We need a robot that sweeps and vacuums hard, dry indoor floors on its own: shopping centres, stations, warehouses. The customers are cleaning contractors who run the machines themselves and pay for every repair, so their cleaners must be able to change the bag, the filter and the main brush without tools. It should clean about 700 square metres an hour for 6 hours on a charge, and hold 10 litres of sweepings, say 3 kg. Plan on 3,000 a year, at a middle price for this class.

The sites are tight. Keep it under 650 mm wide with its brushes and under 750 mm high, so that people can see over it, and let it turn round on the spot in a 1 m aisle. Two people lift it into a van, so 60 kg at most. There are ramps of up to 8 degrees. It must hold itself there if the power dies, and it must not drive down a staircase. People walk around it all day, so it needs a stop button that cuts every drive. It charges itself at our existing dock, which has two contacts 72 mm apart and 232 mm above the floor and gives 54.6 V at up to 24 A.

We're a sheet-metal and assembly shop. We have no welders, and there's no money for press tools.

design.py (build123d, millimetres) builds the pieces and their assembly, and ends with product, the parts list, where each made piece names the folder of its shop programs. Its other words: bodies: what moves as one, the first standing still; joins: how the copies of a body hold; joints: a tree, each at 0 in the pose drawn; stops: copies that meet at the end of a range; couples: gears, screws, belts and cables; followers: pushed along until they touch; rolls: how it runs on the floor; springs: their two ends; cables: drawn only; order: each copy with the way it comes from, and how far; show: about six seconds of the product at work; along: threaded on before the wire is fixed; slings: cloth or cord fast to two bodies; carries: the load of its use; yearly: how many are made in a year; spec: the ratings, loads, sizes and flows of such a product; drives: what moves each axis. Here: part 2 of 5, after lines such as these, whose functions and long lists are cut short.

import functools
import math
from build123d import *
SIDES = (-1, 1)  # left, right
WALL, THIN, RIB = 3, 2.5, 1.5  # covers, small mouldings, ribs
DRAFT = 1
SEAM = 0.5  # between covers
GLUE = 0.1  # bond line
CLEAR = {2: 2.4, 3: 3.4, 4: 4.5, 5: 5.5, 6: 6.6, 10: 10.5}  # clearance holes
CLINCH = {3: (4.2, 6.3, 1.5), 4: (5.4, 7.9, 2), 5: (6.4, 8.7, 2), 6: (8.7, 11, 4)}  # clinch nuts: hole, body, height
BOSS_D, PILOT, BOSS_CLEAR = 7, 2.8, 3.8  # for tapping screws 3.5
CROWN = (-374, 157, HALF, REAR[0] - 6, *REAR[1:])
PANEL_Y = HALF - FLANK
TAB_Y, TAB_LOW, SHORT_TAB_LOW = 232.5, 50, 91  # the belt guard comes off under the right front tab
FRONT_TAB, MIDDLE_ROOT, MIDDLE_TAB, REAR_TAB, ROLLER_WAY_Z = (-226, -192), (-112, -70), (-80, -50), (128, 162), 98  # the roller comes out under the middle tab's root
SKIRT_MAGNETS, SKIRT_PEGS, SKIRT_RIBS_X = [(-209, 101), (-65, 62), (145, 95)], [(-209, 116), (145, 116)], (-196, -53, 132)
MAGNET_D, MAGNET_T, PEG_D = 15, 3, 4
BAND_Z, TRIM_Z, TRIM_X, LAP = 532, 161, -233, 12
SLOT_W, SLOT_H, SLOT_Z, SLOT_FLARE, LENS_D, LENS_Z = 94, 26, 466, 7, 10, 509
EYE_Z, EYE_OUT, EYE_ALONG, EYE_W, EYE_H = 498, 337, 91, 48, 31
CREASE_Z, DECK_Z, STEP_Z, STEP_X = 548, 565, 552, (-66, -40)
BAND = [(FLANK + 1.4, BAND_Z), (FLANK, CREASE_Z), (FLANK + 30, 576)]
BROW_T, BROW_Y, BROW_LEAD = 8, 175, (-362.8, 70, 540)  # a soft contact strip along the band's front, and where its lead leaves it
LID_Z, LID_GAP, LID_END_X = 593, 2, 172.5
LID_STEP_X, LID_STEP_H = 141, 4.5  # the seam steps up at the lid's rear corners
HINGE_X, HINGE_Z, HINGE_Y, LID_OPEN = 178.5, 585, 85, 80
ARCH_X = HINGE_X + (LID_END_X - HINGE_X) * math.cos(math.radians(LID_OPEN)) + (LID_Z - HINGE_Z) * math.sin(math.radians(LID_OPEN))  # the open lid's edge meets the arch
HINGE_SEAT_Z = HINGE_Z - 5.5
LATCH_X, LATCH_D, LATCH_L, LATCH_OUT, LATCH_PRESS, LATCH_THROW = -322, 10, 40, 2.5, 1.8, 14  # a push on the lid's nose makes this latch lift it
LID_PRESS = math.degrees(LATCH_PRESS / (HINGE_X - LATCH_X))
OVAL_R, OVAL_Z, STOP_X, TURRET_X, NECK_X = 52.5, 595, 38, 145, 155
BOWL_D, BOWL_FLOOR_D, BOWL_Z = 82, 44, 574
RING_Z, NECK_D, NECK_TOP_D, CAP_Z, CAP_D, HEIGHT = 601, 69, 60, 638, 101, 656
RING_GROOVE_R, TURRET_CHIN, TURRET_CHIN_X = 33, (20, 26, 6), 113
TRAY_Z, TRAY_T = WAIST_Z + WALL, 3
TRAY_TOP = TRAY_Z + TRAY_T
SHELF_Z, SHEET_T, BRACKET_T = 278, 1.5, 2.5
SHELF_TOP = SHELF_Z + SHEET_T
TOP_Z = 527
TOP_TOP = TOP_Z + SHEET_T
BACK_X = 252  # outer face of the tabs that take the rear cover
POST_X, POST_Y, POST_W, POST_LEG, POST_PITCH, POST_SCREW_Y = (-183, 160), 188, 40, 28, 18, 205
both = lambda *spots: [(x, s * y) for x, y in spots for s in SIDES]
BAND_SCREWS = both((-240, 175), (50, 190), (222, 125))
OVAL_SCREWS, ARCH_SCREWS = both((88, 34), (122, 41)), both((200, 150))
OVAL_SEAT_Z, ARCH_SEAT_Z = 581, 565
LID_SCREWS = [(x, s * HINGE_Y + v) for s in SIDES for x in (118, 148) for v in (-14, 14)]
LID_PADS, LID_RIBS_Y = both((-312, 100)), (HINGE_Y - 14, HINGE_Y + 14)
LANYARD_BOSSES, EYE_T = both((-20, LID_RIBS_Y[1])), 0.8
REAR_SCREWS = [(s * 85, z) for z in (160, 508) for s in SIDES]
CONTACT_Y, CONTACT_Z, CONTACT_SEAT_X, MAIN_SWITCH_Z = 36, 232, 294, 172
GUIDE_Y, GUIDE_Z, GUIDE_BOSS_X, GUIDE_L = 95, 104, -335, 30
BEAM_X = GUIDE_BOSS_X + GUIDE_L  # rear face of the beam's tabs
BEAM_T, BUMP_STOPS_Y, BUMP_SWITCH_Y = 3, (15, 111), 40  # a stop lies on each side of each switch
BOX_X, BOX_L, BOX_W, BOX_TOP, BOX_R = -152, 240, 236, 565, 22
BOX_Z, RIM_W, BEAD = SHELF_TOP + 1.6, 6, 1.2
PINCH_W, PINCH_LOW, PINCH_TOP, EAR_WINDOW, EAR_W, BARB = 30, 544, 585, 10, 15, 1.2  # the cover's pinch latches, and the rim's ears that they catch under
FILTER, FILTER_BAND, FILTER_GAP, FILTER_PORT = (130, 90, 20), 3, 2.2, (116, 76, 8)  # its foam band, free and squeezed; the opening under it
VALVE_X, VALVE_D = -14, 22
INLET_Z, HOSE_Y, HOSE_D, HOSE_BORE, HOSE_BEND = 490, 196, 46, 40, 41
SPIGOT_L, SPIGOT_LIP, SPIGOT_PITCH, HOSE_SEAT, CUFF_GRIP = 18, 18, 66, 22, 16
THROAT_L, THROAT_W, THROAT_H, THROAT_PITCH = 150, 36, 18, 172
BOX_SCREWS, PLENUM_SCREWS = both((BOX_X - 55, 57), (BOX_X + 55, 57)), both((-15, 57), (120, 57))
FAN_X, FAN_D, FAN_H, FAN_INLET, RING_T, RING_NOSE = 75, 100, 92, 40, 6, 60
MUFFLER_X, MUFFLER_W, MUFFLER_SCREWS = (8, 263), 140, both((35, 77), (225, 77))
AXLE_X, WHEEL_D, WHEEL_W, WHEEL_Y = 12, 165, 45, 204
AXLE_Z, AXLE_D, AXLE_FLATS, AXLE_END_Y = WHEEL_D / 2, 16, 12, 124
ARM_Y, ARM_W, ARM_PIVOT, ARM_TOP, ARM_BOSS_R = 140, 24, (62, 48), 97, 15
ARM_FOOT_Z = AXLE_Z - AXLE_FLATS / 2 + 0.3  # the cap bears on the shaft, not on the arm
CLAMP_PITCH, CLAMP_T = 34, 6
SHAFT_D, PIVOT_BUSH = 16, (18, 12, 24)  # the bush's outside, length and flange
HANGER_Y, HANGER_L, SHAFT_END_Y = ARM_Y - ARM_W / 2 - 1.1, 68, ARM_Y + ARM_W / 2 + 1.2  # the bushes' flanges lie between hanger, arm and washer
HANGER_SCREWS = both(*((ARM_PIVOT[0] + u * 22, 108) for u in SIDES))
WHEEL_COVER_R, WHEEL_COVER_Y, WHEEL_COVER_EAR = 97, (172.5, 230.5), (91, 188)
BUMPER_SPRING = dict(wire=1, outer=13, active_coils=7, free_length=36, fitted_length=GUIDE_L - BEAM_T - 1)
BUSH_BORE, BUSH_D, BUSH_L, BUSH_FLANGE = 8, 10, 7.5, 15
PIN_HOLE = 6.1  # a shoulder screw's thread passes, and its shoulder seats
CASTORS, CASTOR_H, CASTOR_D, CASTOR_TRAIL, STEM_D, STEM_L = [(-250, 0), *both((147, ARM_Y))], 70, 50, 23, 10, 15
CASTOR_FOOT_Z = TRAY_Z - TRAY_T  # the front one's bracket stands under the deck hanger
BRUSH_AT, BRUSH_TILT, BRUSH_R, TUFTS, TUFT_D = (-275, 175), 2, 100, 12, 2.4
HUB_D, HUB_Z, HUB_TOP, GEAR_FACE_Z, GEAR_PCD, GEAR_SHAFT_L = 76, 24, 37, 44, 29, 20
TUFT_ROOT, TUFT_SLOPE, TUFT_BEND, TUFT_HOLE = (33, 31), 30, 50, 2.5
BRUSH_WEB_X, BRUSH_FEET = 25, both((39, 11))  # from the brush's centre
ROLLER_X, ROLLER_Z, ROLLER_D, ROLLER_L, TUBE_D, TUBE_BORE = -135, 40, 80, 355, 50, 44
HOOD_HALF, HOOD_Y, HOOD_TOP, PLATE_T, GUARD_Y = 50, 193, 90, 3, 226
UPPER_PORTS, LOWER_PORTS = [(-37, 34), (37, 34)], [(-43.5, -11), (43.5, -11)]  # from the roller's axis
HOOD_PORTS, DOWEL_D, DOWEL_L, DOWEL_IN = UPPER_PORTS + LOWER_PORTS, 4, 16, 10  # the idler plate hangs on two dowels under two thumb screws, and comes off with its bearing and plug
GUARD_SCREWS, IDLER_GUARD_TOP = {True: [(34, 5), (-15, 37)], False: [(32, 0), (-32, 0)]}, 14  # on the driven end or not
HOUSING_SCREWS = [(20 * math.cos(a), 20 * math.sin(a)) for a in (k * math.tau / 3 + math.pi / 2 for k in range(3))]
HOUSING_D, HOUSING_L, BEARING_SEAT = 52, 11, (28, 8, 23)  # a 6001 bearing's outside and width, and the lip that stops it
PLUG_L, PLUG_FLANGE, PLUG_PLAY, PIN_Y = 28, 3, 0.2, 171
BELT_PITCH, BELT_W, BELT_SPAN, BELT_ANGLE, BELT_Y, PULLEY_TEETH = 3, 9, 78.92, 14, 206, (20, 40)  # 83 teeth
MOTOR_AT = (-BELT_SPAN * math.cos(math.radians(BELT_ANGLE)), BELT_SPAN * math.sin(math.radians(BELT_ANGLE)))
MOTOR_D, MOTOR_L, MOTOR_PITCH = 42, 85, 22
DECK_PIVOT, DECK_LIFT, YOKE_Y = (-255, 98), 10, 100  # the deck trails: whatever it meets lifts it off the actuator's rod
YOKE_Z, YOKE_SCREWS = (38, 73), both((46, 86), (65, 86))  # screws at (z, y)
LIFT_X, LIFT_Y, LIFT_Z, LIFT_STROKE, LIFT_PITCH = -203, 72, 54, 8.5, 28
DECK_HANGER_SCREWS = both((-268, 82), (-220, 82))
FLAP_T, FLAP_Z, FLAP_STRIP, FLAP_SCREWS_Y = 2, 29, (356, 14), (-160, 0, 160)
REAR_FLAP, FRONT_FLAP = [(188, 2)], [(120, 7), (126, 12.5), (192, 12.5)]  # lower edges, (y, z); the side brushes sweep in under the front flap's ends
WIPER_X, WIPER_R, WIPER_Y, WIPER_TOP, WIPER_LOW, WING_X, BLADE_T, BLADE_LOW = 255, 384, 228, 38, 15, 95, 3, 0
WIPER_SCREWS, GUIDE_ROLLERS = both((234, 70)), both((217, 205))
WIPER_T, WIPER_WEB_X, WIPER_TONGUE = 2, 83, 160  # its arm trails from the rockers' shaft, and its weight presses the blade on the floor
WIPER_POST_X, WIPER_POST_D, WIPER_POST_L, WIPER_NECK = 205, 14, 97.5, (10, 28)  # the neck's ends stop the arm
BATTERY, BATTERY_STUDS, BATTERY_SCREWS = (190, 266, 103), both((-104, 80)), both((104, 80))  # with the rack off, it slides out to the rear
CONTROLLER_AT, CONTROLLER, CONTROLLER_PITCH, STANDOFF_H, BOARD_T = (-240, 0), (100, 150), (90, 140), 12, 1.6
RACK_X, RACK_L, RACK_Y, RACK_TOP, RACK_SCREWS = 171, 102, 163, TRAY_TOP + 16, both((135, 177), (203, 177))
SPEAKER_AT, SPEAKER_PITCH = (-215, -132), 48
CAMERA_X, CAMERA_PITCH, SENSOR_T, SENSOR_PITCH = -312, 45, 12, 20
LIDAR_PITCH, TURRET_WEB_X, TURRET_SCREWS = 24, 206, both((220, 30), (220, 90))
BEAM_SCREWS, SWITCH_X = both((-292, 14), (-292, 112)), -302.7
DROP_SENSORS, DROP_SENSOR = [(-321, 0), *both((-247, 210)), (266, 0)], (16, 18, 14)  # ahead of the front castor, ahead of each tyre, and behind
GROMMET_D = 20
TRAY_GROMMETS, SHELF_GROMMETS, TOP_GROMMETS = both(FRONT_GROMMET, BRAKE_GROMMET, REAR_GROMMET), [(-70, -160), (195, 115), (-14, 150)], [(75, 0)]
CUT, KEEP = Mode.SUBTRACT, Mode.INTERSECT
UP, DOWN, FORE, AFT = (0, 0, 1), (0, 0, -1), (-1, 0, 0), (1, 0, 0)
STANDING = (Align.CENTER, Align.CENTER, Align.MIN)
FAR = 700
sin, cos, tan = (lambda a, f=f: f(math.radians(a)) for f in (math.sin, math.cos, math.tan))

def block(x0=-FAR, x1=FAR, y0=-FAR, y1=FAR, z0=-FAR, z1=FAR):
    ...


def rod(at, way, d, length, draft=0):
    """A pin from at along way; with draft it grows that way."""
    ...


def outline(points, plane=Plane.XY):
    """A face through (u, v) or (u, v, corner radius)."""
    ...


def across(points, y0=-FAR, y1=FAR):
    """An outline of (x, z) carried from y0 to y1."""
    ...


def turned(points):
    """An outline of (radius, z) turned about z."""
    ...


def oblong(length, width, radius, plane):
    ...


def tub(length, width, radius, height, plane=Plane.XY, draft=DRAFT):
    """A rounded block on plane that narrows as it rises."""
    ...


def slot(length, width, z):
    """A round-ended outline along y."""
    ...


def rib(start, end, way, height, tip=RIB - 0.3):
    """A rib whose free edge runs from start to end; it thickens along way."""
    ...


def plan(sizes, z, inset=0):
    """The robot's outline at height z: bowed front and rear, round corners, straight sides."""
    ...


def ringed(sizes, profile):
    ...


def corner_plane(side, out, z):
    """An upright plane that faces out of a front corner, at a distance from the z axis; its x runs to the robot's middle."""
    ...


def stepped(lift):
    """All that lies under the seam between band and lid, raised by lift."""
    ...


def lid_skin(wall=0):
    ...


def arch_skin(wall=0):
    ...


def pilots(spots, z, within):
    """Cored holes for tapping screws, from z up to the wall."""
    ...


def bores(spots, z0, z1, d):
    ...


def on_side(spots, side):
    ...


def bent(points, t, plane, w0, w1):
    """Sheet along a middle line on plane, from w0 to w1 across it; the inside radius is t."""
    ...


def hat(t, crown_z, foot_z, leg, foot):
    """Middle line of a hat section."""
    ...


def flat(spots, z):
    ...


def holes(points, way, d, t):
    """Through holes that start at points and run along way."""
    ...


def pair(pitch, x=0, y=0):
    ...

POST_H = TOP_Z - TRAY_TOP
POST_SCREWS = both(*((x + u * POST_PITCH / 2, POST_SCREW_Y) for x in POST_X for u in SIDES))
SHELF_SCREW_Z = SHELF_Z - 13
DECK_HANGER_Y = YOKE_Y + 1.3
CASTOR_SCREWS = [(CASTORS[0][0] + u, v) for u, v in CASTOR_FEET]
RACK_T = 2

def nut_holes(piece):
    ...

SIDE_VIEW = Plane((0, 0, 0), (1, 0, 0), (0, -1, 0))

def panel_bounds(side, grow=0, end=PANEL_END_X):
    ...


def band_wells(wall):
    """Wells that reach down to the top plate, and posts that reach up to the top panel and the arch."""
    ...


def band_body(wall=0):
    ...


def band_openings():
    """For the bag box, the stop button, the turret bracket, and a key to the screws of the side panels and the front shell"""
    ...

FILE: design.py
def make_top_band():
    with BuildPart() as band:
        add(band_body())
        add(band_body(WALL), mode=CUT)
        add([panel_bounds(s, SEAM, FAR) for s in SIDES], mode=CUT)
        for x, y in BAND_SCREWS:
            add(rod((x, y, TOP_TOP), UP, 10 + 2 * WALL, CREASE_Z + 2 - TOP_TOP, 2))
        for s in SIDES:  # the steps in the seam
            add(tub(LID_END_X - LID_STEP_X, 14, 1, LID_STEP_H + 1, Plane(((LID_STEP_X + LID_END_X) / 2, s * (PANEL_Y - 4), STEP_Z - 1)), 2) & ringed(CROWN, BAND))
        add(rod((LATCH_X, 0, DECK_Z - 1), DOWN, LATCH_D + 4.4, 12, -DRAFT))  # the latch's socket
        add(band_wells(0)[0] + band_openings() + bores([(LATCH_X, 0)], BAND_Z, DECK_Z, LATCH_D - 0.1), mode=CUT)
        add(bores(BAND_SCREWS, TOP_Z, BAND_Z, CLEAR[4]) + bores(OVAL_SCREWS + ARCH_SCREWS, ARCH_SEAT_Z - WALL, LID_Z, BOSS_CLEAR), mode=CUT)
        x, y, z = BROW_LEAD  # the brow strip's lead slips into a notch from below
        add(block(x1=x + 8, y0=y - 2, y1=y + 2, z0=BAND_Z - 1, z1=z + 2), mode=CUT)
    return band.part


def make_brow_strip():
    """Feels what the band's front touches before the bumper does."""
    skin = lambda out: ringed(CROWN, [(inset - out, z) for inset, z in BAND[:2]])
    with BuildPart() as strip:
        add(skin(BROW_T))
        add(block(x1=-300, y0=-BROW_Y, y1=BROW_Y, z0=BAND_Z + 1, z1=CREASE_Z - 1), mode=KEEP)
        add(skin(GLUE), mode=CUT)
    return strip.part


def oval(grow, z0, z1, draft=0):
    length, width = TURRET_X - STOP_X + 2 * (OVAL_R + grow), 2 * (OVAL_R + grow)
    with BuildPart() as body:
        with BuildSketch(Plane(((STOP_X + TURRET_X) / 2, 0, z0))):
            SlotOverall(length, width)
        extrude(amount=z1 - z0, taper=draft)
    return body.part


def lid_notch():
    return oval(2, STEP_Z, HEIGHT).fuse(block(TURRET_X, FAR, -OVAL_R - 2, OVAL_R + 2, STEP_Z, HEIGHT))


def make_lid():
    inside = lid_skin(THIN / 2)
    with BuildPart() as lid:
        add(lid_skin())
        add(lid_skin(THIN), mode=CUT)
        add(stepped(LID_GAP), mode=CUT)
        add([block(LID_END_X), block(LID_STEP_X - LID_GAP, z1=STEP_Z + LID_STEP_H + LID_GAP), lid_notch()], mode=CUT)
        rib_z = LID_Z - 11  # ribs, bosses, and the posts that meet the latch and, pressed, the pads
        for y in (s * y for y in LID_RIBS_Y for s in SIDES):  # they run through the hinges' bosses
            add(rib((-300, y, rib_z), (HINGE_X - 23, y, rib_z), UP, 12, RIB) & inside)
        for x in (-260, -190, -120, -50):
            add(rib((x, -150, rib_z), (x, 150, rib_z), UP, 12) & inside)
        for x, y in LID_SCREWS + LANYARD_BOSSES:
            add(rod((x, y, HINGE_SEAT_Z), UP, BOSS_D, LID_Z - 1 - HINGE_SEAT_Z, DRAFT))
        add(bores(LID_SCREWS + LANYARD_BOSSES, HINGE_SEAT_Z, LID_Z - THIN, PILOT), mode=CUT)
        for x, y, z in [(LATCH_X, 0, DECK_Z + LATCH_OUT), *((x, y, DECK_Z + 3 + (HINGE_X - x) * sin(LID_PRESS)) for x, y in LID_PADS)]:
            add(rib((x - 6, y, z), (x + 6, y, z), UP, 25, 1.6) & inside)
    return lid.part


def make_rear_arch():
    with BuildPart() as arch:
        add(arch_skin())
        add(arch_skin(THIN), mode=CUT)
        add(block(ARCH_X, z0=STEP_Z + 0.2), mode=KEEP)
        add(oval(1.5, STEP_Z, HEIGHT), mode=CUT)
        for x, y in ARCH_SCREWS:
            add(rod((x, y, ARCH_SEAT_Z), UP, BOSS_D, 25, DRAFT) & arch_skin(THIN / 2))
        add(pilots(ARCH_SCREWS, ARCH_SEAT_Z, arch_skin(THIN - 0.5)), mode=CUT)
    return arch.part


@functools.cache
def oval_skin(wall=0):
    top = oval(0.8 - wall, STEP_Z - wall, OVAL_Z - wall, DRAFT)
    top = top.fillet(THIN + 0.5 - wall, top.edges().group_by(Axis.Z)[-1])
    ring = turned([(0, OVAL_Z - 4), (OVAL_R - 3.2 - wall, OVAL_Z - 4), (OVAL_R - 3.6 - wall, RING_Z - 2 - wall), (OVAL_R - 9 - wall / 2, RING_Z - wall), (0, RING_Z - wall)])
    bowl = turned([(0, BOWL_Z - wall), (BOWL_FLOOR_D / 2 + wall / 2, BOWL_Z - wall, 8 + wall), (BOWL_D / 2 + 1 + 1.4 * wall, OVAL_Z + 1), (0, OVAL_Z + 1)])
    return top.fuse(ring.moved(Pos(TURRET_X, 0))).cut(bowl.moved(Pos(STOP_X, 0)))


def oval_gate():
    """The turret bracket passes under the panel's rear end."""
    return Solid.extrude(outline([(-40, STEP_Z - 5), (40, STEP_Z - 5), (38, HINGE_SEAT_Z + 1), (-38, HINGE_SEAT_Z + 1)], Plane.YZ.offset(TURRET_X + 20)), (60, 0, 0))


def make_top_panel():
    with BuildPart() as panel:
        add(oval_skin())
        add(oval_skin(THIN), mode=CUT)
        add([oval_gate(), *bores([(STOP_X, 0)], BOWL_Z - 5, BOWL_Z + 1, 16.2), *bores([(NECK_X, 0)], OVAL_Z, HEIGHT, NECK_D + 0.7)], mode=CUT)
        add(turned([(RING_GROOVE_R, RING_Z - 0.8), (RING_GROOVE_R + 2, RING_Z + 0.8), (RING_GROOVE_R - 2, RING_Z + 0.8)]).moved(Pos(TURRET_X, 0)), mode=CUT)
        for x, y in OVAL_SCREWS:
            add(rod((x, y, OVAL_SEAT_Z), UP, BOSS_D, 20, DRAFT) & oval_skin(THIN / 2))
        add(pilots(OVAL_SCREWS, OVAL_SEAT_Z, oval_skin(THIN - 0.5)), mode=CUT)
    return panel.part


NECK_Z = RING_Z - THIN - GLUE  # top of the neck's glue flange
CAP_SCREWS = both((NECK_X, 14))


def neck_skin(wall=0):
    low = NECK_Z - 2 - wall
    return turned([(0, low), (NECK_D / 2 + (NECK_Z - low) / 8 - wall, low), (NECK_TOP_D / 2 - 0.9 * wall, CAP_Z - wall), (0, CAP_Z - wall)])


def make_turret_neck():
    with BuildPart() as neck:
        add(neck_skin())
        add(rod((0, 0, NECK_Z), DOWN, NECK_D + 6, 2) & rod((TURRET_X - NECK_X, 0, NECK_Z), DOWN, 83, 2))  # glue flange
        add(neck_skin(2), mode=CUT)
        add(bores([(0, y) for _, y in CAP_SCREWS], CAP_Z - 3, CAP_Z, CLEAR[3]), mode=CUT)
    return neck.part


CAP_RIM = (7, 9)  # heights of the rim above the cap's underside
CAP_FLAT_D, CAP_FOOT_D = 20, 84


def make_turret_cap():
    top = HEIGHT - CAP_Z
    with BuildPart() as cap:
        with BuildSketch(Plane.XZ):
            with BuildLine():
                Polyline((CAP_FLAT_D / 2, top), (0, top), (0, 0), (CAP_FOOT_D / 2, 0), (CAP_D / 2, CAP_RIM[0]), (CAP_D / 2, CAP_RIM[1]))
                TangentArc((CAP_FLAT_D / 2, top), (CAP_D / 2, CAP_RIM[1]), tangent=(1, 0))
            make_face()
        revolve(axis=Axis.Z)
        add(bores([(x - TURRET_X, y) for x, y in CAP_SCREWS], 0, 8, 3) + bores([(x - TURRET_X, y) for x, y in CAP_SCREWS], 0, 10, 2.5), mode=CUT)
    return cap.part


def chin_skin(wall=0):
    length, width, height = TURRET_CHIN
    return tub(length - 2 * wall, width - 2 * wall, 5 - wall, height - wall, Plane((0, 0, 0), AFT, DOWN), 8)


def make_turret_chin():
    """Hangs under the front of the cap."""
    with BuildPart() as chin:
        add(chin_skin())
        fillet(chin.edges().group_by(Axis.Z)[0], 2)
        add(chin_skin(RIB), mode=CUT)
    return chin.part


# ---------------------------------------------------------------- frame
CONTROLLER_SCREWS = both(*((CONTROLLER_AT[0] + u * CONTROLLER_PITCH[0] / 2, CONTROLLER_PITCH[1] / 2) for u in SIDES))
SWITCH_SCREWS = [(BACK_X, s * 26, MAIN_SWITCH_Z) for s in SIDES]
SPEAKER_SCREWS = pair(SPEAKER_PITCH, *SPEAKER_AT)
TRAY_TAPS = {3: SPEAKER_SCREWS + DROP_SENSORS}
SWITCH_PITCH = 9.5
BEAM_TAPS = {2: [p for s in SIDES for p in pair(SWITCH_PITCH, SWITCH_X, s * BUMP_SWITCH_Y + 5)]}
BACK_W = 200


def back_tab(z, to_z, t):
    return bent([(BACK_X - 5 * t, z), (BACK_X - t / 2, z), (BACK_X - t / 2, to_z)], t, SIDE_VIEW, -BACK_W / 2, BACK_W / 2)


def skirt_tabs(side):
    """Three tabs that are bent down from the tray's edge."""
    t, (x0, x1), (x2, x3) = TRAY_T, MIDDLE_ROOT, MIDDLE_TAB
    y, z = side * (TAB_Y - t / 2), TRAY_Z + t / 2
    plain = lambda span, low: [(span[0], TRAY_TOP), (span[0], low, 4), (span[1], low, 4), (span[1], TRAY_TOP)]
    middle = [(x0, TRAY_TOP), (x0, ROLLER_WAY_Z, 4), (x2, ROLLER_WAY_Z, 4), (x2, TAB_LOW, 4), (x3, TAB_LOW, 4), (x3, ROLLER_WAY_Z + 6, 4), (x1, TRAY_Z - 11, 4), (x1, TRAY_TOP)]
    angle = bent([(y - side * 4 * t, z), (y, z), (y, TAB_LOW)], t, Plane.YZ, -FAR, FAR)
    return [angle & across(shape) for shape in (plain(FRONT_TAB, SHORT_TAB_LOW if side > 0 else TAB_LOW), middle, plain(REAR_TAB, TAB_LOW))]


def make_tray():
    with BuildPart() as tray:
        extrude(Face(plan((-331, 98, 223, 276, 71, 223), TRAY_Z)), TRAY_T, dir=UP)
        with BuildSketch(Plane.XY.offset(TRAY_Z)):
            with Locations(*both((AXLE_X + 1, 204.5))):  # wheels
                RectangleRounded(158, 60, 6)
            with Locations(*both((BRUSH_AT[0] - TRAY_TOP * tan(BRUSH_TILT), BRUSH_AT[1]))):  # brush motors
                Circle(19.5)
            with Locations((ROLLER_X - 3, 0)):  # hose
                Circle(36)
            with Locations(SPEAKER_AT):
                Circle(16)
            for d, spots in (*TRAY_TAPS.items(), (CLEAR[5], POST_SCREWS + HANGER_SCREWS + DECK_HANGER_SCREWS + CASTOR_SCREWS + [(WIPER_POST_X, 0)]), (CLINCH[3][0], CONTROLLER_SCREWS), (CLEAR[4], BEAM_TAPS[2]),
                             (PIN_HOLE, BATTERY_STUDS), (GROMMET_D, TRAY_GROMMETS)):
                with Locations(*spots):
                    Circle(d / 2)
        extrude(amount=TRAY_T, mode=CUT)
        add([tab for s in SIDES for tab in skirt_tabs(s)])
        with BuildSketch(Plane.XZ):  # for the skirts' pegs
            with Locations(SKIRT_PEGS[0]):
                Circle(PEG_D / 2 + 0.15)
            with Locations(SKIRT_PEGS[1]):
                SlotOverall(PEG_D + 3, PEG_D + 0.3)
        extrude(amount=FAR, both=True, mode=CUT)
        add(nut_holes("Tray"), mode=CUT)
    return tray.part


def make_post():
    t, leg = SHEET_T, POST_W / 2 - SHEET_T / 2
    with BuildPart() as post:
        add(bent([(-leg, 15), (-leg, t / 2), (leg, t / 2), (leg, 15)], t, Plane.XY, 7, POST_H - 7))
        add(bent([(POST_LEG, t / 2), (t / 2, t / 2), (t / 2, POST_H - t / 2), (POST_LEG, POST_H - t / 2)], t, Plane.YZ, 2 * t - POST_W / 2, POST_W / 2 - 2 * t))
        add(holes([(0, 0, SHELF_SCREW_Z - TRAY_TOP)], (0, 1, 0), CLEAR[5], t) + nut_holes("Post"), mode=CUT)
    return post.part


def make_shelf():
    t, edge, z = SHEET_T, POST_Y - 2 * SHEET_T, SHELF_Z + SHEET_T / 2
    with BuildPart() as shelf:
        half = [(-296, 140, 10), (-240, edge), (192, edge), (MUFFLER_X[1], 95, 10)]
        extrude(outline(half + [(p[0], -p[1], *p[2:]) for p in half[::-1]], Plane.XY.offset(SHELF_Z)), t, dir=UP)
        for s in SIDES:
            add(bent([(s * (edge - 5), z), (s * (POST_Y - t / 2), z), (s * (POST_Y - t / 2), SHELF_Z - 24)], t, Plane.YZ, -240, 192))
        with BuildSketch(Plane.XY.offset(SHELF_TOP)):
            with Locations((ROLLER_X, HOSE_Y)):  # hose
                RectangleRounded(HOSE_D + 12, HOSE_D + 16, 12)
            with Locations((BOX_X, 0)):
                RectangleRounded(*FILTER_PORT)
            for d, spots in ((VALVE_D, [(VALVE_X, 0)]), (RING_NOSE, [(FAN_X, 0)]), (BOSS_CLEAR, BOX_SCREWS), (GROMMET_D, SHELF_GROMMETS)):
                with Locations(*spots):
                    Circle(d / 2)
        extrude(amount=-30, mode=CUT)
        add(nut_holes("Shelf"), mode=CUT)
    return shelf.part


def sensor_plane(side):
    """The face of the tab that carries a corner sensor."""
    return corner_plane(side, EYE_OUT - WALL - 2 - SENSOR_T, EYE_Z)


CAMERA_SCREWS = [(CAMERA_X + SHEET_T, s * pitch / 2, z) for pitch, z in ((CAMERA_PITCH, SLOT_Z), (SENSOR_PITCH, LENS_Z)) for s in SIDES]


def sensor_screws(side):
    return [sensor_plane(side).from_local_coords((u * SENSOR_PITCH / 2, 0, -SHEET_T)) for u in SIDES]


def make_top_plate():
    t, z = SHEET_T, TOP_Z + SHEET_T / 2
    tabs = [(Plane((CAMERA_X, 0, 0), FORE, (0, 1, 0)), 76, SLOT_Z - 14)]
    tabs += [(Plane((p.origin.X, p.origin.Y, 0), p.z_dir, p.z_dir.cross(Vector(UP))), 36, EYE_Z - 12) for p in map(sensor_plane, SIDES)]
    with BuildPart() as plate:
        extrude(Face(plan((-345, 144, 222, 266, 71, 222), TOP_Z)), t, dir=UP)
        with BuildSketch(Plane.XY.offset(TOP_Z)):
            with Locations((BACK_X + 20, 0)):
                RectangleRounded(40 + 8 * t, BACK_W + 5, 1)
            with Locations((BOX_X, 0)):
                RectangleRounded(BOX_L + 20, BOX_W + 24, BOX_R + 8)
                RectangleRounded(PINCH_W + 22, BOX_W + 2 * (RIM_W + EAR_W + 3), 4)  # the box's ears pass
            for d, spots in ((CLEAR[5], POST_SCREWS), (14, ARCH_SCREWS), (GROMMET_D, TOP_GROMMETS)):
                with Locations(*spots):
                    Circle(d / 2)
        extrude(amount=t, mode=CUT)
        for plane, width, low in tabs:  # for the cameras and the corner sensors
            add(block(-4 * t, 60, 0, FAR, -width / 2 - 2.5, width / 2 + 2.5).moved(plane.location), mode=CUT)
            add(bent([(-5 * t, z), (-t / 2, z), (-t / 2, low)], t, plane, -width / 2, width / 2))
        add(back_tab(z, REAR_SCREWS[-1][1] - 12, t))
        add(holes(CAMERA_SCREWS, FORE, CLEAR[3], t) + holes([(CAMERA_X, 0, (SLOT_Z + LENS_Z) / 2)], AFT, 14, t) + nut_holes("Top plate"), mode=CUT)
        add([h for s in SIDES for h in holes(sensor_screws(s), sensor_plane(s).z_dir, CLEAR[3], t)], mode=CUT)
    return plate.part


def make_turret_bracket():
    t, half = 2, HINGE_Y + 22
    web, top = TURRET_WEB_X - t / 2, HINGE_SEAT_Z - t / 2
    with BuildPart() as bracket:
        add(bent([(HINGE_X + 6, top), (web, top), (web, TOP_TOP + t / 2), (TURRET_SCREWS[0][0] + 9, TOP_TOP + t / 2)], t, SIDE_VIEW, -half, half))
        extrude(outline([(NECK_X - 21, -22, 5), (HINGE_X + 6, -22), (HINGE_X + 6, 22), (NECK_X - 21, 22, 5)], Plane.XY.offset(HINGE_SEAT_Z)), t, dir=DOWN)
        add(holes(flat(pair(LIDAR_PITCH, NECK_X), HINGE_SEAT_Z), DOWN, CLEAR[3], t) + holes(flat(TURRET_SCREWS, TOP_TOP), UP, CLEAR[4], t) + nut_holes("Turret bracket"), mode=CUT)
    return bracket.part


def make_lid_plate():
    spots = [(x, y - HINGE_Y) for x, y in on_side(LID_SCREWS, 1)]
    x0, x1 = spots[0][0] - 8, HINGE_X - 6
    with BuildPart() as plate:
        extrude(oblong(x1 - x0, 44, 3, Plane(((x0 + x1) / 2, 0, 0))), 2, dir=DOWN)
        add(holes(flat(spots, 0), DOWN, BOSS_CLEAR, 2) + nut_holes("Lid plate"), mode=CUT)
    return plate.part


def make_electronics_tray():
    """Its back tab carries the main switch and the rear cover's lower screws."""
    t, rear = RACK_T, RACK_X + RACK_L / 2
    with BuildPart() as tray:
        add(bent(hat(t, RACK_TOP - t / 2, TRAY_TOP + t / 2, RACK_Y + t / 2, RACK_SCREWS[1][1] + 8), t, Plane.YZ, rear - RACK_L, rear))
        add([block(rear, BACK_X - 5 * t, -BACK_W / 2, BACK_W / 2, RACK_TOP - t, RACK_TOP), back_tab(RACK_TOP - t / 2, MAIN_SWITCH_Z + 26, t)])
        add(holes([(BACK_X, 0, MAIN_SWITCH_Z)], FORE, 32, t) + holes(SWITCH_SCREWS, FORE, CLEAR[4], t), mode=CUT)
        add(holes(flat(RACK_SCREWS, TRAY_TOP), UP, CLEAR[4], t) + nut_holes("Electronics tray"), mode=CUT)
    return tray.part


# ---------------------------------------------------------------- running gear
def make_castor_bracket():
    t = BRACKET_T
    with BuildPart() as bracket:
        add(bent(hat(t, CASTOR_H + t / 2, CASTOR_FOOT_Z - t / 2, 36 + t / 2, 61), t, Plane.YZ, -33, 33))
        add(holes([(0, 0, CASTOR_H)], UP, CLEAR[STEM_D], t) + nut_holes("Castor bracket"), mode=CUT)
    return bracket.part


def make_wheel_hanger():
    t, (x, z) = TRAY_T, ARM_PIVOT
    leg, front, rear = HANGER_Y - t / 2, x - HANGER_L / 2, x + HANGER_L / 2
    with BuildPart() as hanger:
        add(bent([(-leg, z - 16), (-leg, TRAY_Z - t / 2), (leg, TRAY_Z - t / 2), (leg, z - 16)], t, Plane.YZ, front, rear))
        add(across([(front, TRAY_Z), (front, TRAY_Z - 21), (x - 14, z - 16, 14), (x + 14, z - 16, 14), (rear, TRAY_Z - 21), (rear, TRAY_Z)]), mode=KEEP)
        add(holes([(x, -HANGER_Y, z)], (0, 1, 0), SHAFT_D + 0.1, 2 * HANGER_Y) + nut_holes("Wheel hanger"), mode=CUT)
    return hanger.part


SHAFT_TAP, SHAFT_DRILL = 18, 22


def make_rocker_shaft():
    with BuildPart() as shaft:
        Cylinder(SHAFT_D / 2, 2 * SHAFT_END_Y)
        chamfer(shaft.edges().filter_by(GeomType.CIRCLE), 0.5)
        for d, depth in ((8, SHAFT_TAP), (6.8, SHAFT_DRILL)):
            add([rod((0, 0, s * SHAFT_END_Y), (0, 0, -s), d, depth) for s in SIDES], mode=CUT)
    return shaft.part


ARM_NOSE_X, ARM_TAIL_X, ARM_TAIL_H = AXLE_X - 30, CASTORS[1][0] + 16, 18
ARM_CLAMPS = [(AXLE_X + u * CLAMP_PITCH / 2, 0) for u in SIDES]


def arm_outline(notched=True):
    (x, z), r = ARM_PIVOT, ARM_BOSS_R
    notch, seat = AXLE_D / 2 + 0.1, AXLE_Z + AXLE_FLATS / 2
    axle = [(AXLE_X - notch, ARM_FOOT_Z), (AXLE_X - notch, seat, 2), (AXLE_X + notch, seat, 2), (AXLE_X + notch, ARM_FOOT_Z)] if notched else []
    return [(ARM_NOSE_X, ARM_TOP, 4), (ARM_NOSE_X, ARM_FOOT_Z, 3), *axle, (x - r, ARM_FOOT_Z, 8.5), (x - r, z - r, r), (x + 9, z - r, r), (x + 44, CASTOR_H, 20),
            (ARM_TAIL_X, CASTOR_H, 3), (ARM_TAIL_X, CASTOR_H + ARM_TAIL_H, 6), (x + 64, ARM_TOP, 30)]


def make_wheel_arm():
    with BuildPart() as arm:
        add(across(arm_outline(), -ARM_W / 2, ARM_W / 2))
        with Locations(Plane((ARM_PIVOT[0], 0, ARM_PIVOT[1]), z_dir=(0, 1, 0))):
            Hole(PIVOT_BUSH[0] / 2)
        add(bores(ARM_CLAMPS, ARM_FOOT_Z, ARM_TOP, 6) + bores([(CASTORS[1][0], 0)], CASTOR_H, ARM_TOP, STEM_D), mode=CUT)
    return arm.part


def wheel_cover_skin(wall=0):
    """About the axle; the side panel closes it."""
    y0, y1 = WHEEL_COVER_Y
    leaning = block(y0=wall).moved(Location((0, y0, TRAY_TOP), (-DRAFT, 0, 0)))
    return rod((0, y0, AXLE_Z), (0, 1, 0), 2 * (WHEEL_COVER_R - wall), y1 - y0 + wall) & leaning & block(z0=TRAY_TOP)


def make_wheel_cover():
    """Keeps what the tyre throws up out of the electrics."""
    x, y = WHEEL_COVER_EAR
    with BuildPart() as cover:
        add(wheel_cover_skin())
        with BuildSketch(Plane.XY.offset(TRAY_TOP)):
            with Locations((0, y)):
                RectangleRounded(2 * x + 16, 20, 5)
            with Locations((-x, y), (x, y)):
                Circle(CLEAR[4] / 2, mode=CUT)
        extrude(amount=WALL)
        add(wheel_cover_skin(2), mode=CUT)
    return cover.part


def make_axle_cap():
    with BuildPart() as cap:
        with BuildSketch():
            RectangleRounded(CLAMP_PITCH + 20, ARM_W, 4)
            with GridLocations(CLAMP_PITCH, 0, 2, 1):
                Circle(CLEAR[6] / 2, mode=CUT)
        extrude(amount=CLAMP_T)
    return cap.part


def coil(sizes):
    with BuildPart() as spring:
        with BuildSketch():
            Circle(sizes["outer"] / 2)
            Circle(sizes["outer"] / 2 - sizes["wire"], mode=CUT)
        extrude(amount=sizes["fitted_length"])
    return spring.part


def make_bumper_spring():
    return coil(BUMPER_SPRING)


def make_bumper_beam():
    t, z, half = BEAM_T, TRAY_Z - BEAM_T / 2, BUMP_STOPS_Y[1] + 9
    middle, guide = BUMP_STOPS_Y[0] + 5, GUIDE_Y - 15
    with BuildPart() as beam:
        extrude(outline([(BEAM_X + 21, half, 3), (BEAM_X - t, half), (BEAM_X - t, -half), (BEAM_X + 21, -half, 3)], Plane.XY.offset(TRAY_Z)), t, dir=DOWN)
        for y0, y1 in ((-half, -guide), (-middle, middle), (guide, half)):  # tabs, with their reliefs
            add(block(x1=BEAM_X + 2 * t, y0=y0 - t, y1=y1 + t), mode=CUT)
            add(bent([(BEAM_X + 3 * t, z), (BEAM_X - t / 2, z), (BEAM_X - t / 2, GUIDE_Z - 13)], t, SIDE_VIEW, -y1, -y0))
        add(holes([(BEAM_X, s * GUIDE_Y, GUIDE_Z) for s in SIDES], FORE, BUSH_D, t), mode=CUT)
        for d, spots in (*BEAM_TAPS.items(), (CLEAR[4], BEAM_SCREWS)):
            add(holes(flat(spots, TRAY_Z), DOWN, d, t), mode=CUT)
    return beam.part


# ---------------------------------------------------------------- side brushes
GEAR_SCREWS = [(GEAR_PCD / 2 * cos(a), GEAR_PCD / 2 * sin(a)) for a in (45, 135, 225, 315)]


def make_brush_bracket():
    t, slant, web = BRACKET_T, Plane(Rot(0, -BRUSH_TILT, 0)), BRUSH_WEB_X - BRACKET_T / 2
    nose = slant.from_local_coords((-19, 0, GEAR_FACE_Z - t / 2))
    with BuildPart() as bracket:
        add(bent([(nose.X, nose.Z), (web, nose.Z + (web - nose.X) * tan(BRUSH_TILT)), (web, TRAY_Z - t / 2), (BRUSH_FEET[0][0] + 9, TRAY_Z - t / 2)], t, SIDE_VIEW, -20, 20))
        for d, spots in ((20.2, [(0, 0)]), (CLEAR[3], GEAR_SCREWS)):
            add(holes([slant.from_local_coords(p) for p in flat(spots, GEAR_FACE_Z)], -slant.z_dir, d, t), mode=CUT)
        add(holes(flat(BRUSH_FEET, TRAY_Z), DOWN, CLEAR[5], t), mode=CUT)
    return bracket.part


def d_shaft(d, over_flat, z0, z1, draft=0):
    x = over_flat - d / 2
    return rod((0, 0, z0), UP, d, z1 - z0, draft) - across([(x, z0), (FAR, z0), (FAR, z1), (x + (z1 - z0) * tan(draft), z1)])


def tuft_root(turn=0):
    r, z = TUFT_ROOT
    return Vector(r * cos(turn), r * sin(turn), z), Vector(cos(TUFT_SLOPE) * cos(turn), cos(TUFT_SLOPE) * sin(turn), -sin(TUFT_SLOPE))


def make_brush_hub(drilled=True):
    r, floor = HUB_D / 2, GEAR_FACE_Z - GEAR_SHAFT_L
    with BuildPart() as hub:
        add(turned([(0, floor - WALL), (6.8, floor - WALL), (7.1, HUB_TOP - THIN), (r - 4.3, HUB_TOP - THIN, 1), (r - 4, HUB_Z), (r, HUB_Z), (r - 0.3, HUB_TOP, 2), (0, HUB_TOP)]))
        add([d_shaft(8.04, 7.04, floor, HUB_TOP, 0.55), *bores([(0, 0)], 0, floor, CLEAR[4])], mode=CUT)
        for at, way in (tuft_root(360 * k / TUFTS) for k in range(TUFTS) if drilled):
            add(rod(at - way, way, TUFT_HOLE, 9), mode=CUT)
    return hub.part


def make_tuft():
    start, way = tuft_root()
    level = BRUSH_R * tan(BRUSH_TILT) + TUFT_D / 2 / cos(BRUSH_TILT)  # the leading tip touches the floor
    knee = start + way * ((start.Z - level - TUFT_BEND * (1 - cos(TUFT_SLOPE))) / sin(TUFT_SLOPE))
    heel = Vector(knee.X + TUFT_BEND * sin(TUFT_SLOPE), 0, level)
    with BuildPart() as tuft:
        with BuildLine() as path:
            Line(start, knee)
            TangentArc(knee, heel, tangent=way)
            Line(heel, (BRUSH_R, 0, level))
        with BuildSketch(Plane(start, z_dir=way)):
            Circle(TUFT_D / 2)
        sweep(path=path.wire())
    return tuft.part


# ---------------------------------------------------------------- roller deck, built about the roller's axis
HOOD_WALL, HOOD_TOP_T, PORT_D, PORT_TAP, PORT_DRILL, DOWEL_DRILL = 5, 4, 8.8, 12, 15, 13


def hood_section():
    w, top, front, rear = HOOD_HALF, HOOD_TOP - ROLLER_Z, 23 - ROLLER_Z, 16 - ROLLER_Z
    outside = [(-w, front, 1), (-w, 33, 4), (-33, top, 4), (33, top, 4), (w, 33, 4), (w, rear, 1)]
    inside = [(w - HOOD_WALL, rear, 1), (w - HOOD_WALL, top - 22, 4), (28, top - HOOD_TOP_T, 4), (-28, top - HOOD_TOP_T, 4), (HOOD_WALL - w, top - 22, 4), (HOOD_WALL - w, front, 1)]
    with BuildSketch() as section:
        add(outline(outside + inside))
        with Locations(*HOOD_PORTS):  # screw ports
            Circle(PORT_D / 2)
    return section.face()

def hood_taps():
    """Place, way in, thread and depth; the flaps' screws go into the beads of the lower ports."""
    flaps = [((s * HOOD_HALF, y, FLAP_Z - ROLLER_Z), (-s, 0, 0), 4, HOOD_HALF - LOWER_PORTS[1][0] + PORT_D / 2) for s in SIDES for y in FLAP_SCREWS_Y]
    yoke = [((-HOOD_HALF, y, z - ROLLER_Z), AFT, 5, HOOD_WALL) for z, y in YOKE_SCREWS]
    return flaps + yoke + [(p, DOWN, 4, HOOD_TOP_T) for p in flat(pair(THROAT_PITCH), HOOD_TOP - ROLLER_Z)]


TAPPED_PORTS = [((x, s * HOOD_Y, z), (0, -s, 0)) for s, ports in ((-1, UPPER_PORTS), (1, HOOD_PORTS)) for x, z in ports]
DOWEL_PORTS = [((x, -HOOD_Y, z), (0, 1, 0)) for x, z in LOWER_PORTS]


def make_roller_hood():
    with BuildPart() as hood:
        extrude(SIDE_VIEW * hood_section(), HOOD_Y, both=True)
        extrude(slot(THROAT_L, THROAT_W, HOOD_TOP - ROLLER_Z), HOOD_TOP_T, dir=DOWN, mode=CUT)
        add([h for at, way, d, t in hood_taps() for h in holes([at], way, d, t)], mode=CUT)
        for d, depth in ((4, PORT_TAP), (3.3, PORT_DRILL)):
            add([rod(at, way, d, depth) for at, way in TAPPED_PORTS], mode=CUT)
        r = DOWEL_D / 2
        reamed = turned([(0, 0), (r, 0), (r, DOWEL_DRILL - 1.6), (r - 0.1, DOWEL_DRILL - 1.6), (r - 0.1, DOWEL_DRILL - 1.1), (0, DOWEL_DRILL)])
        add([reamed.moved(Plane(at, z_dir=way).location) for at, way in DOWEL_PORTS], mode=CUT)
    return hood.part


def deck_end(driven, top=HOOD_TOP - ROLLER_Z):
    """Outline of a side plate or its guard; the front corner clears the side brush."""
    w, low, (x, z) = HOOD_HALF, 8 - ROLLER_Z, MOTOR_AT
    nose = [(x - 23, z + 22, 20), (x - 23, z - 22, 20)] if driven else []
    return outline([(w, low, 6), (w, top, 6), (-w, top, 30 if driven else 6), *nose, (-w, -17, 6), (-39.5, -18), (-32, low, 6)]).outer_wire()


MOTOR_SCREWS = [(MOTOR_AT[0] + MOTOR_PITCH / 2**0.5 * cos(a - BELT_ANGLE), MOTOR_AT[1] + MOTOR_PITCH / 2**0.5 * sin(a - BELT_ANGLE)) for a in (45, 135, 225, 315)]


def side_plate(driven):
    with BuildPart() as plate:
        with BuildSketch():
            add(Face(deck_end(driven)))
            Circle(10.5, mode=CUT)
            for d, spots in ((CLEAR[4], UPPER_PORTS + HOUSING_SCREWS), (CLEAR[4] if driven else DOWEL_D + 0.2, LOWER_PORTS), (4, GUARD_SCREWS[driven])):
                with Locations(*spots):
                    Circle(d / 2, mode=CUT)
            for d, spots in ((16.2, [MOTOR_AT]), (CLEAR[3], MOTOR_SCREWS)) if driven else ():
                with Locations(*spots):  # the motor slides to tension the belt
                    SlotCenterToCenter(2, d, rotation=-BELT_ANGLE, mode=CUT)
        extrude(amount=PLATE_T)
    return plate.part


def make_drive_plate():
    return side_plate(True)


def make_idler_plate():
    return side_plate(False)


GUARD_H = GUARD_Y - HOOD_Y - PLATE_T


def guard_skin(driven, wall=0):
    """The belt guard stands along -z, the idler's along +z; that one is low, and leaves the thumb screws free."""
    way, edge = (-1, deck_end(True)) if driven else (1, deck_end(False, IDLER_GUARD_TOP))
    rings = [edge.offset_2d(-wall - 0.01 - h * tan(DRAFT)).moved(Pos(0, 0, way * h)) for h in (-wall, GUARD_H - wall)]
    wells = [rod((x, y, way * (THIN - wall)), (0, 0, way), 9 + 2 * wall, GUARD_H, DRAFT) for x, y in GUARD_SCREWS[driven]]
    return Solid.make_loft(rings, True).cut(*wells)


def guard(driven):
    with BuildPart() as cover:
        add(guard_skin(driven))
        add(guard_skin(driven, 2), mode=CUT)
        for x, y in GUARD_SCREWS[driven]:
            add(rod((x, y, 0), DOWN if driven else UP, 13, 1))
        add(bores(GUARD_SCREWS[driven], -THIN, THIN, CLEAR[4]), mode=CUT)
    return cover.part


def make_belt_guard():
    return guard(True)


def make_idler_guard():
    return guard(False)


def make_bearing_housing():
    """Its face on the side plate lies at z = 0."""
    r, deep, lip = BEARING_SEAT[0] / 2, BEARING_SEAT[1], BEARING_SEAT[2] / 2
    with BuildPart() as housing:
        add(turned([(r + 0.3, 0), (HOUSING_D / 2, 0), (HOUSING_D / 2, HOUSING_L), (lip, HOUSING_L), (lip, deep), (r, deep), (r, 0.3)]))
        add(bores(HOUSING_SCREWS, 0, HOUSING_L, 4), mode=CUT)
    return housing.part


PLUG_END = ROLLER_L / 2 + 0.5 + PLUG_FLANGE  # the tube has end play, so it never preloads the bearings
STUB_D, STUB_START, JOURNAL_Y, STUB_END, PULLEY_BORE = 15, PLUG_END - PLUG_L, HOOD_Y - 8, 220, 10
FLAT_Y, JOURNAL_D = STUB_END - 9, 12.01  # k6 for a 6001 bearing


def stub_profile(driven):
    """(diameter, y) from the free end inward."""
    end = [(PULLEY_BORE - 1, STUB_END), (PULLEY_BORE - 0.02, STUB_END - 0.5), (PULLEY_BORE - 0.02, HOOD_Y + 2), (11.4, HOOD_Y + 2)] if driven else [(11.4, HOOD_Y + 2)]
    return end + [(JOURNAL_D, HOOD_Y + 1.7), (JOURNAL_D, JOURNAL_Y), (STUB_D - 0.04, JOURNAL_Y), (STUB_D - 0.04, STUB_START + 0.5), (STUB_D - 1, STUB_START)]


def stub(driven):
    profile = [(d / 2, y) for d, y in stub_profile(driven)]
    with BuildPart() as shaft:
        add(turned([(0, profile[0][1]), *profile, (0, STUB_START)]))
        add(rod((-20, 0, PIN_Y), AFT, 4, 40), mode=CUT)
        if driven:  # flat for the pulley's set screw
            add(block(PULLEY_BORE / 2 - 0.5, z0=FLAT_Y), mode=CUT)
    return shaft.part


def make_drive_stub():
    return stub(True)


def make_idler_stub():
    return stub(False)


def make_roller_plug():
    r, end = (TUBE_BORE - PLUG_PLAY) / 2, PLUG_END
    with BuildPart() as plug:
        add(turned([(STUB_D / 2, STUB_START), (r - 1, STUB_START), (r, STUB_START + 1), (r, end - PLUG_FLANGE), (HOUSING_D / 2 + 1, end - PLUG_FLANGE), (HOUSING_D / 2 + 1, end), (STUB_D / 2, end)]))
        add(rod((-30, 0, PIN_Y), AFT, 4, 60), mode=CUT)
    return plug.part


def make_deck_yoke():
    t, (x, z), web, (low, high) = BRACKET_T, DECK_PIVOT, ROLLER_X - HOOD_HALF, YOKE_Z
    leg = YOKE_Y - t / 2
    with BuildPart() as yoke:
        add(bent([(x - 13, -leg), (web - t / 2, -leg), (web - t / 2, leg), (x - 13, leg)], t, Plane.XY, low, z + 13))
        add(across([(web, low), (web - 18, low, 4), (x - 13, z - 8, 12), (x - 13, z + 13, 12), (x + 10, z + 13, 12), (web - 18, high), (web, high)]), mode=KEEP)
        add(holes([(web, y, h) for h, y in YOKE_SCREWS], FORE, CLEAR[5], t) + holes([(x, -YOKE_Y, z)], (0, 1, 0), BUSH_D, 2 * YOKE_Y), mode=CUT)
    return yoke.part


def make_deck_hanger():
    t, (x, z), half = TRAY_T, DECK_PIVOT, YOKE_Y - 5
    leg, top, front, rear = DECK_HANGER_Y + t / 2, TRAY_Z - t / 2, CASTORS[0][0] - 33, LIFT_X - 2 * t
    with BuildPart() as hanger:
        add(bent([(-leg, z - 14), (-leg, top), (leg, top), (leg, z - 14)], t, Plane.YZ, x - 17, x + 33))
        add(across([(x - 17, TRAY_Z), (x - 17, z - 14, 12), (x + 12, z - 14, 12), (x + 33, z + 16), (x + 33, TRAY_Z)]), mode=KEEP)
        add(block(front, rear, -half, half, TRAY_Z - t, TRAY_Z))
        add(bent([(rear - t, top), (LIFT_X + t / 2, top), (LIFT_X + t / 2, LIFT_Z - 14)], t, SIDE_VIEW, -half, 40 - LIFT_Y))  # the actuator's tab
        add(holes([(LIFT_X, LIFT_Y, LIFT_Z)], AFT, 14, t) + holes([(LIFT_X, y, LIFT_Z) for _, y in pair(LIFT_PITCH, y=LIFT_Y)], AFT, CLEAR[4], t), mode=CUT)
        add(holes(flat(CASTOR_SCREWS, TRAY_Z), DOWN, CLEAR[5], t) + holes([(x, -leg - t, z)], (0, 1, 0), PIN_HOLE, 2 * (leg + t)) + nut_holes("Deck hanger"), mode=CUT)
    return hanger.part


FLAP_SCREWS = [(y, FLAP_Z) for y in FLAP_SCREWS_Y]


def flap(edge):
    half = [*edge, (edge[-1][0], FLAP_Z + FLAP_STRIP[1] / 2)]
    with BuildPart() as rubber:
        with BuildSketch():
            add(outline([(y, z, 2) for y, z in half + [(-y, z) for y, z in half[::-1]]]))
            with Locations(*FLAP_SCREWS):
                Circle(CLEAR[4] / 2, mode=CUT)
        extrude(amount=FLAP_T)
    return rubber.part


def make_rear_flap():
    return flap(REAR_FLAP)


def make_front_flap():
    return flap(FRONT_FLAP)


def make_flap_strip():
    with BuildPart() as strip:
        with BuildSketch():
            with Locations((0, FLAP_Z)):
                RectangleRounded(*FLAP_STRIP, 2)
            with Locations(*FLAP_SCREWS):
                Circle(CLEAR[4] / 2, mode=CUT)
        extrude(amount=FLAP_T)
    return strip.part


# ---------------------------------------------------------------- rear wiper
WIPER_CENTRE = Pos(WIPER_X - WIPER_R, 0)
WIPER_UNDER = WIPER_TOP - THIN
BLADE_ARC = 2 * math.degrees(math.asin((WIPER_Y - 1) / (WIPER_R + BLADE_T / 2)))


def bowed(section, arc):
    return Solid.revolve(outline([(WIPER_R + r, z) for r, z in section], Plane.XZ.rotated((0, 0, -arc / 2))), arc, Axis.Z).moved(WIPER_CENTRE)


def make_wiper_bar():
    gap = BLADE_T / 2 + 0.05
    with BuildPart() as bar:
        add(bowed([(-24, WIPER_UNDER), (-24, WIPER_TOP), (gap + THIN, WIPER_TOP), (gap + THIN, WIPER_UNDER)], BLADE_ARC))
        for s in SIDES:  # the blade's groove, side wings and ears
            add(bowed([(s * gap, WIPER_UNDER), (s * (gap + 0.25), WIPER_LOW), (s * (gap + THIN - 0.25), WIPER_LOW), (s * (gap + THIN), WIPER_UNDER)], BLADE_ARC - 0.4))
            extrude(outline([(WING_X, s * WIPER_Y), (WING_X, s * (WIPER_Y - 10)), (160, s * 204), (178, s * 204), (176, s * WIPER_Y)], Plane.XY.offset(WIPER_UNDER)), THIN, dir=UP)
            add(rib((WING_X + 1, s * (WIPER_Y - 1.5), WIPER_LOW), (172, s * (WIPER_Y - 1.5), WIPER_LOW), UP, WIPER_UNDER - WIPER_LOW, 2))
        with BuildSketch(Plane.XY.offset(WIPER_UNDER)):
            for x, y in GUIDE_ROLLERS:
                with Locations((x - 8, y - math.copysign(5, y))):
                    SlotCenterToCenter(19, 24, rotation=math.copysign(32, y))
            with Locations(*WIPER_SCREWS):
                Circle(9)
        extrude(amount=THIN)
        add(bores(GUIDE_ROLLERS, WIPER_UNDER, WIPER_TOP, PIN_HOLE) + bores(WIPER_SCREWS, WIPER_UNDER, WIPER_TOP, CLEAR[5]), mode=CUT)
    return bar.part


def make_wiper_blade():
    with BuildPart() as blade:
        add(bowed([(-BLADE_T / 2, BLADE_LOW), (BLADE_T / 2, BLADE_LOW), (BLADE_T / 2, WIPER_UNDER), (-BLADE_T / 2, WIPER_UNDER)], BLADE_ARC))
    return blade.part


WIPER_ARM_Y = HANGER_Y - TRAY_T - 1.1  # its legs' outer faces


def make_wiper_arm():
    t, (x, z), half = WIPER_T, ARM_PIVOT, WIPER_TONGUE / 2
    leg, tongue, r = WIPER_ARM_Y - t / 2, WIPER_TOP + t / 2, 14
    with BuildPart() as arm:
        add(bent([(x - r, -leg), (WIPER_WEB_X, -leg), (WIPER_WEB_X, leg), (x - r, leg)], t, Plane.XY, z - r, z + r))
        add(across([(FAR, z - r), (x - r, z - r, r - 1), (x - r, z + r, r - 1), (FAR, z + r)]), mode=KEEP)
        add(block(y0=-half - t, y1=half + t, z1=tongue + 2.5 * t), mode=CUT)  # reliefs
        add(bent([(WIPER_WEB_X, z), (WIPER_WEB_X, tongue), (WIPER_SCREWS[0][0] + 9, tongue)], t, SIDE_VIEW, -half, half))
        with BuildSketch(Plane.XY.offset(WIPER_TOP)):
            with Locations((WIPER_POST_X, 0)):
                SlotOverall(WIPER_NECK[0] + 6, WIPER_NECK[0] + 1)
        extrude(amount=t, mode=CUT)
        add(holes([(x, -WIPER_ARM_Y, z)], (0, 1, 0), PIVOT_BUSH[0], 2 * WIPER_ARM_Y) + nut_holes("Wiper arm"), mode=CUT)
    return arm.part


POST_TAP, POST_DRILL = 10, 13


def make_wiper_post():
    (d, neck), r = WIPER_NECK, WIPER_POST_D / 2
    with BuildPart() as post:
        add(turned([(0, 0), (d / 2 - 0.5, 0), (d / 2, 0.5), (d / 2, neck), (r, neck), (r, WIPER_POST_L - 0.5), (r - 0.5, WIPER_POST_L), (0, WIPER_POST_L)]))
        for d, depth in ((5, POST_TAP), (4.2, POST_DRILL)):
            add([rod((0, 0, 0), UP, d, depth), rod((0, 0, WIPER_POST_L), DOWN, d, depth)], mode=CUT)
    return post.part


GUIDE_ROLLER = (26, 8.2, 9.6)  # outside, bore, width


def make_guide_roller():
    d, bore, width = GUIDE_ROLLER
    with BuildPart() as roller:
        Cylinder(d / 2, width, align=STANDING)
        chamfer(roller.edges().filter_by(GeomType.CIRCLE), 1)
        Hole(bore / 2)
    return roller.part


# ---------------------------------------------------------------- air path
def throat_room():
    return Solid.make_loft([slot(THROAT_L, THROAT_W, 0).outer_wire(), slot(HOSE_BORE - 3.9, HOSE_BORE - 4.9, THROAT_H).outer_wire()], True)


def make_hood_throat():
    """Gathers the air from a slot in the hood's roof into the hose."""
    r, neck = HOSE_BORE / 2, THROAT_H + WALL
    with BuildPart() as throat:
        with BuildSketch():
            RectangleRounded(THROAT_W + 16, THROAT_PITCH + 14, 16)
            with Locations(*pair(THROAT_PITCH)):
                Circle(CLEAR[4] / 2, mode=CUT)
        extrude(amount=WALL)
        add(Solid.make_loft([slot(THROAT_L + 2 * THIN, THROAT_W + 2 * THIN + 0.4, WALL).outer_wire(), slot(HOSE_BORE + 1.8, HOSE_BORE + 0.8, neck).outer_wire()], True))
        add(turned([(0, neck), (r + 0.1, neck), (r - 0.15, neck + SPIGOT_L), (0, neck + SPIGOT_L)]))
        add([throat_room(), turned([(0, THROAT_H), (r - 2.5, THROAT_H), (r - 2.15, neck + SPIGOT_L), (0, neck + SPIGOT_L)])], mode=CUT)
    return throat.part


def make_hose_spigot():
    r, top = HOSE_BORE / 2, WALL + SPIGOT_L
    with BuildPart() as spigot:
        with BuildSketch():
            RectangleRounded(HOSE_BORE + 10, SPIGOT_PITCH + 16, 12)
            with Locations(*pair(SPIGOT_PITCH)):
                Circle(CLEAR[4] / 2, mode=CUT)
        extrude(amount=WALL)
        add(turned([(0, -SPIGOT_LIP), (r - 0.2, -SPIGOT_LIP), (r, 0), (r + 0.1, WALL), (r - 0.15, top), (0, top)]))
        add(turned([(0, -SPIGOT_LIP), (r - 2.2, -SPIGOT_LIP), (r - 2.45, 0), (r - 2.15, top), (0, top)]), mode=CUT)
    return spigot.part


def inlet_plane():
    """On the bag box's right wall, z outward."""
    return Plane((ROLLER_X, BOX_W / 2 - (BOX_TOP - INLET_Z) * tan(DRAFT), INLET_Z), (0, sin(DRAFT), cos(DRAFT)), (0, cos(DRAFT), -sin(DRAFT)))


def box_skin(wall=0):
    return tub(BOX_L - 2 * wall, BOX_W - 2 * wall, BOX_R - wall, BOX_TOP - BOX_Z - wall, Plane((BOX_X, 0, BOX_TOP), AFT, DOWN))


def inlet_holes(outward=0):
    seat = inlet_plane().offset(outward)
    return holes([seat.origin], -seat.z_dir, HOSE_BORE + 0.4, WALL + outward) + holes([seat.from_local_coords(p) for p in pair(SPIGOT_PITCH)], -seat.z_dir, CLEAR[4], WALL + outward)


BOX_FEET = BOX_SCREWS + [(BOX_X + u * 80, 0) for u in SIDES]
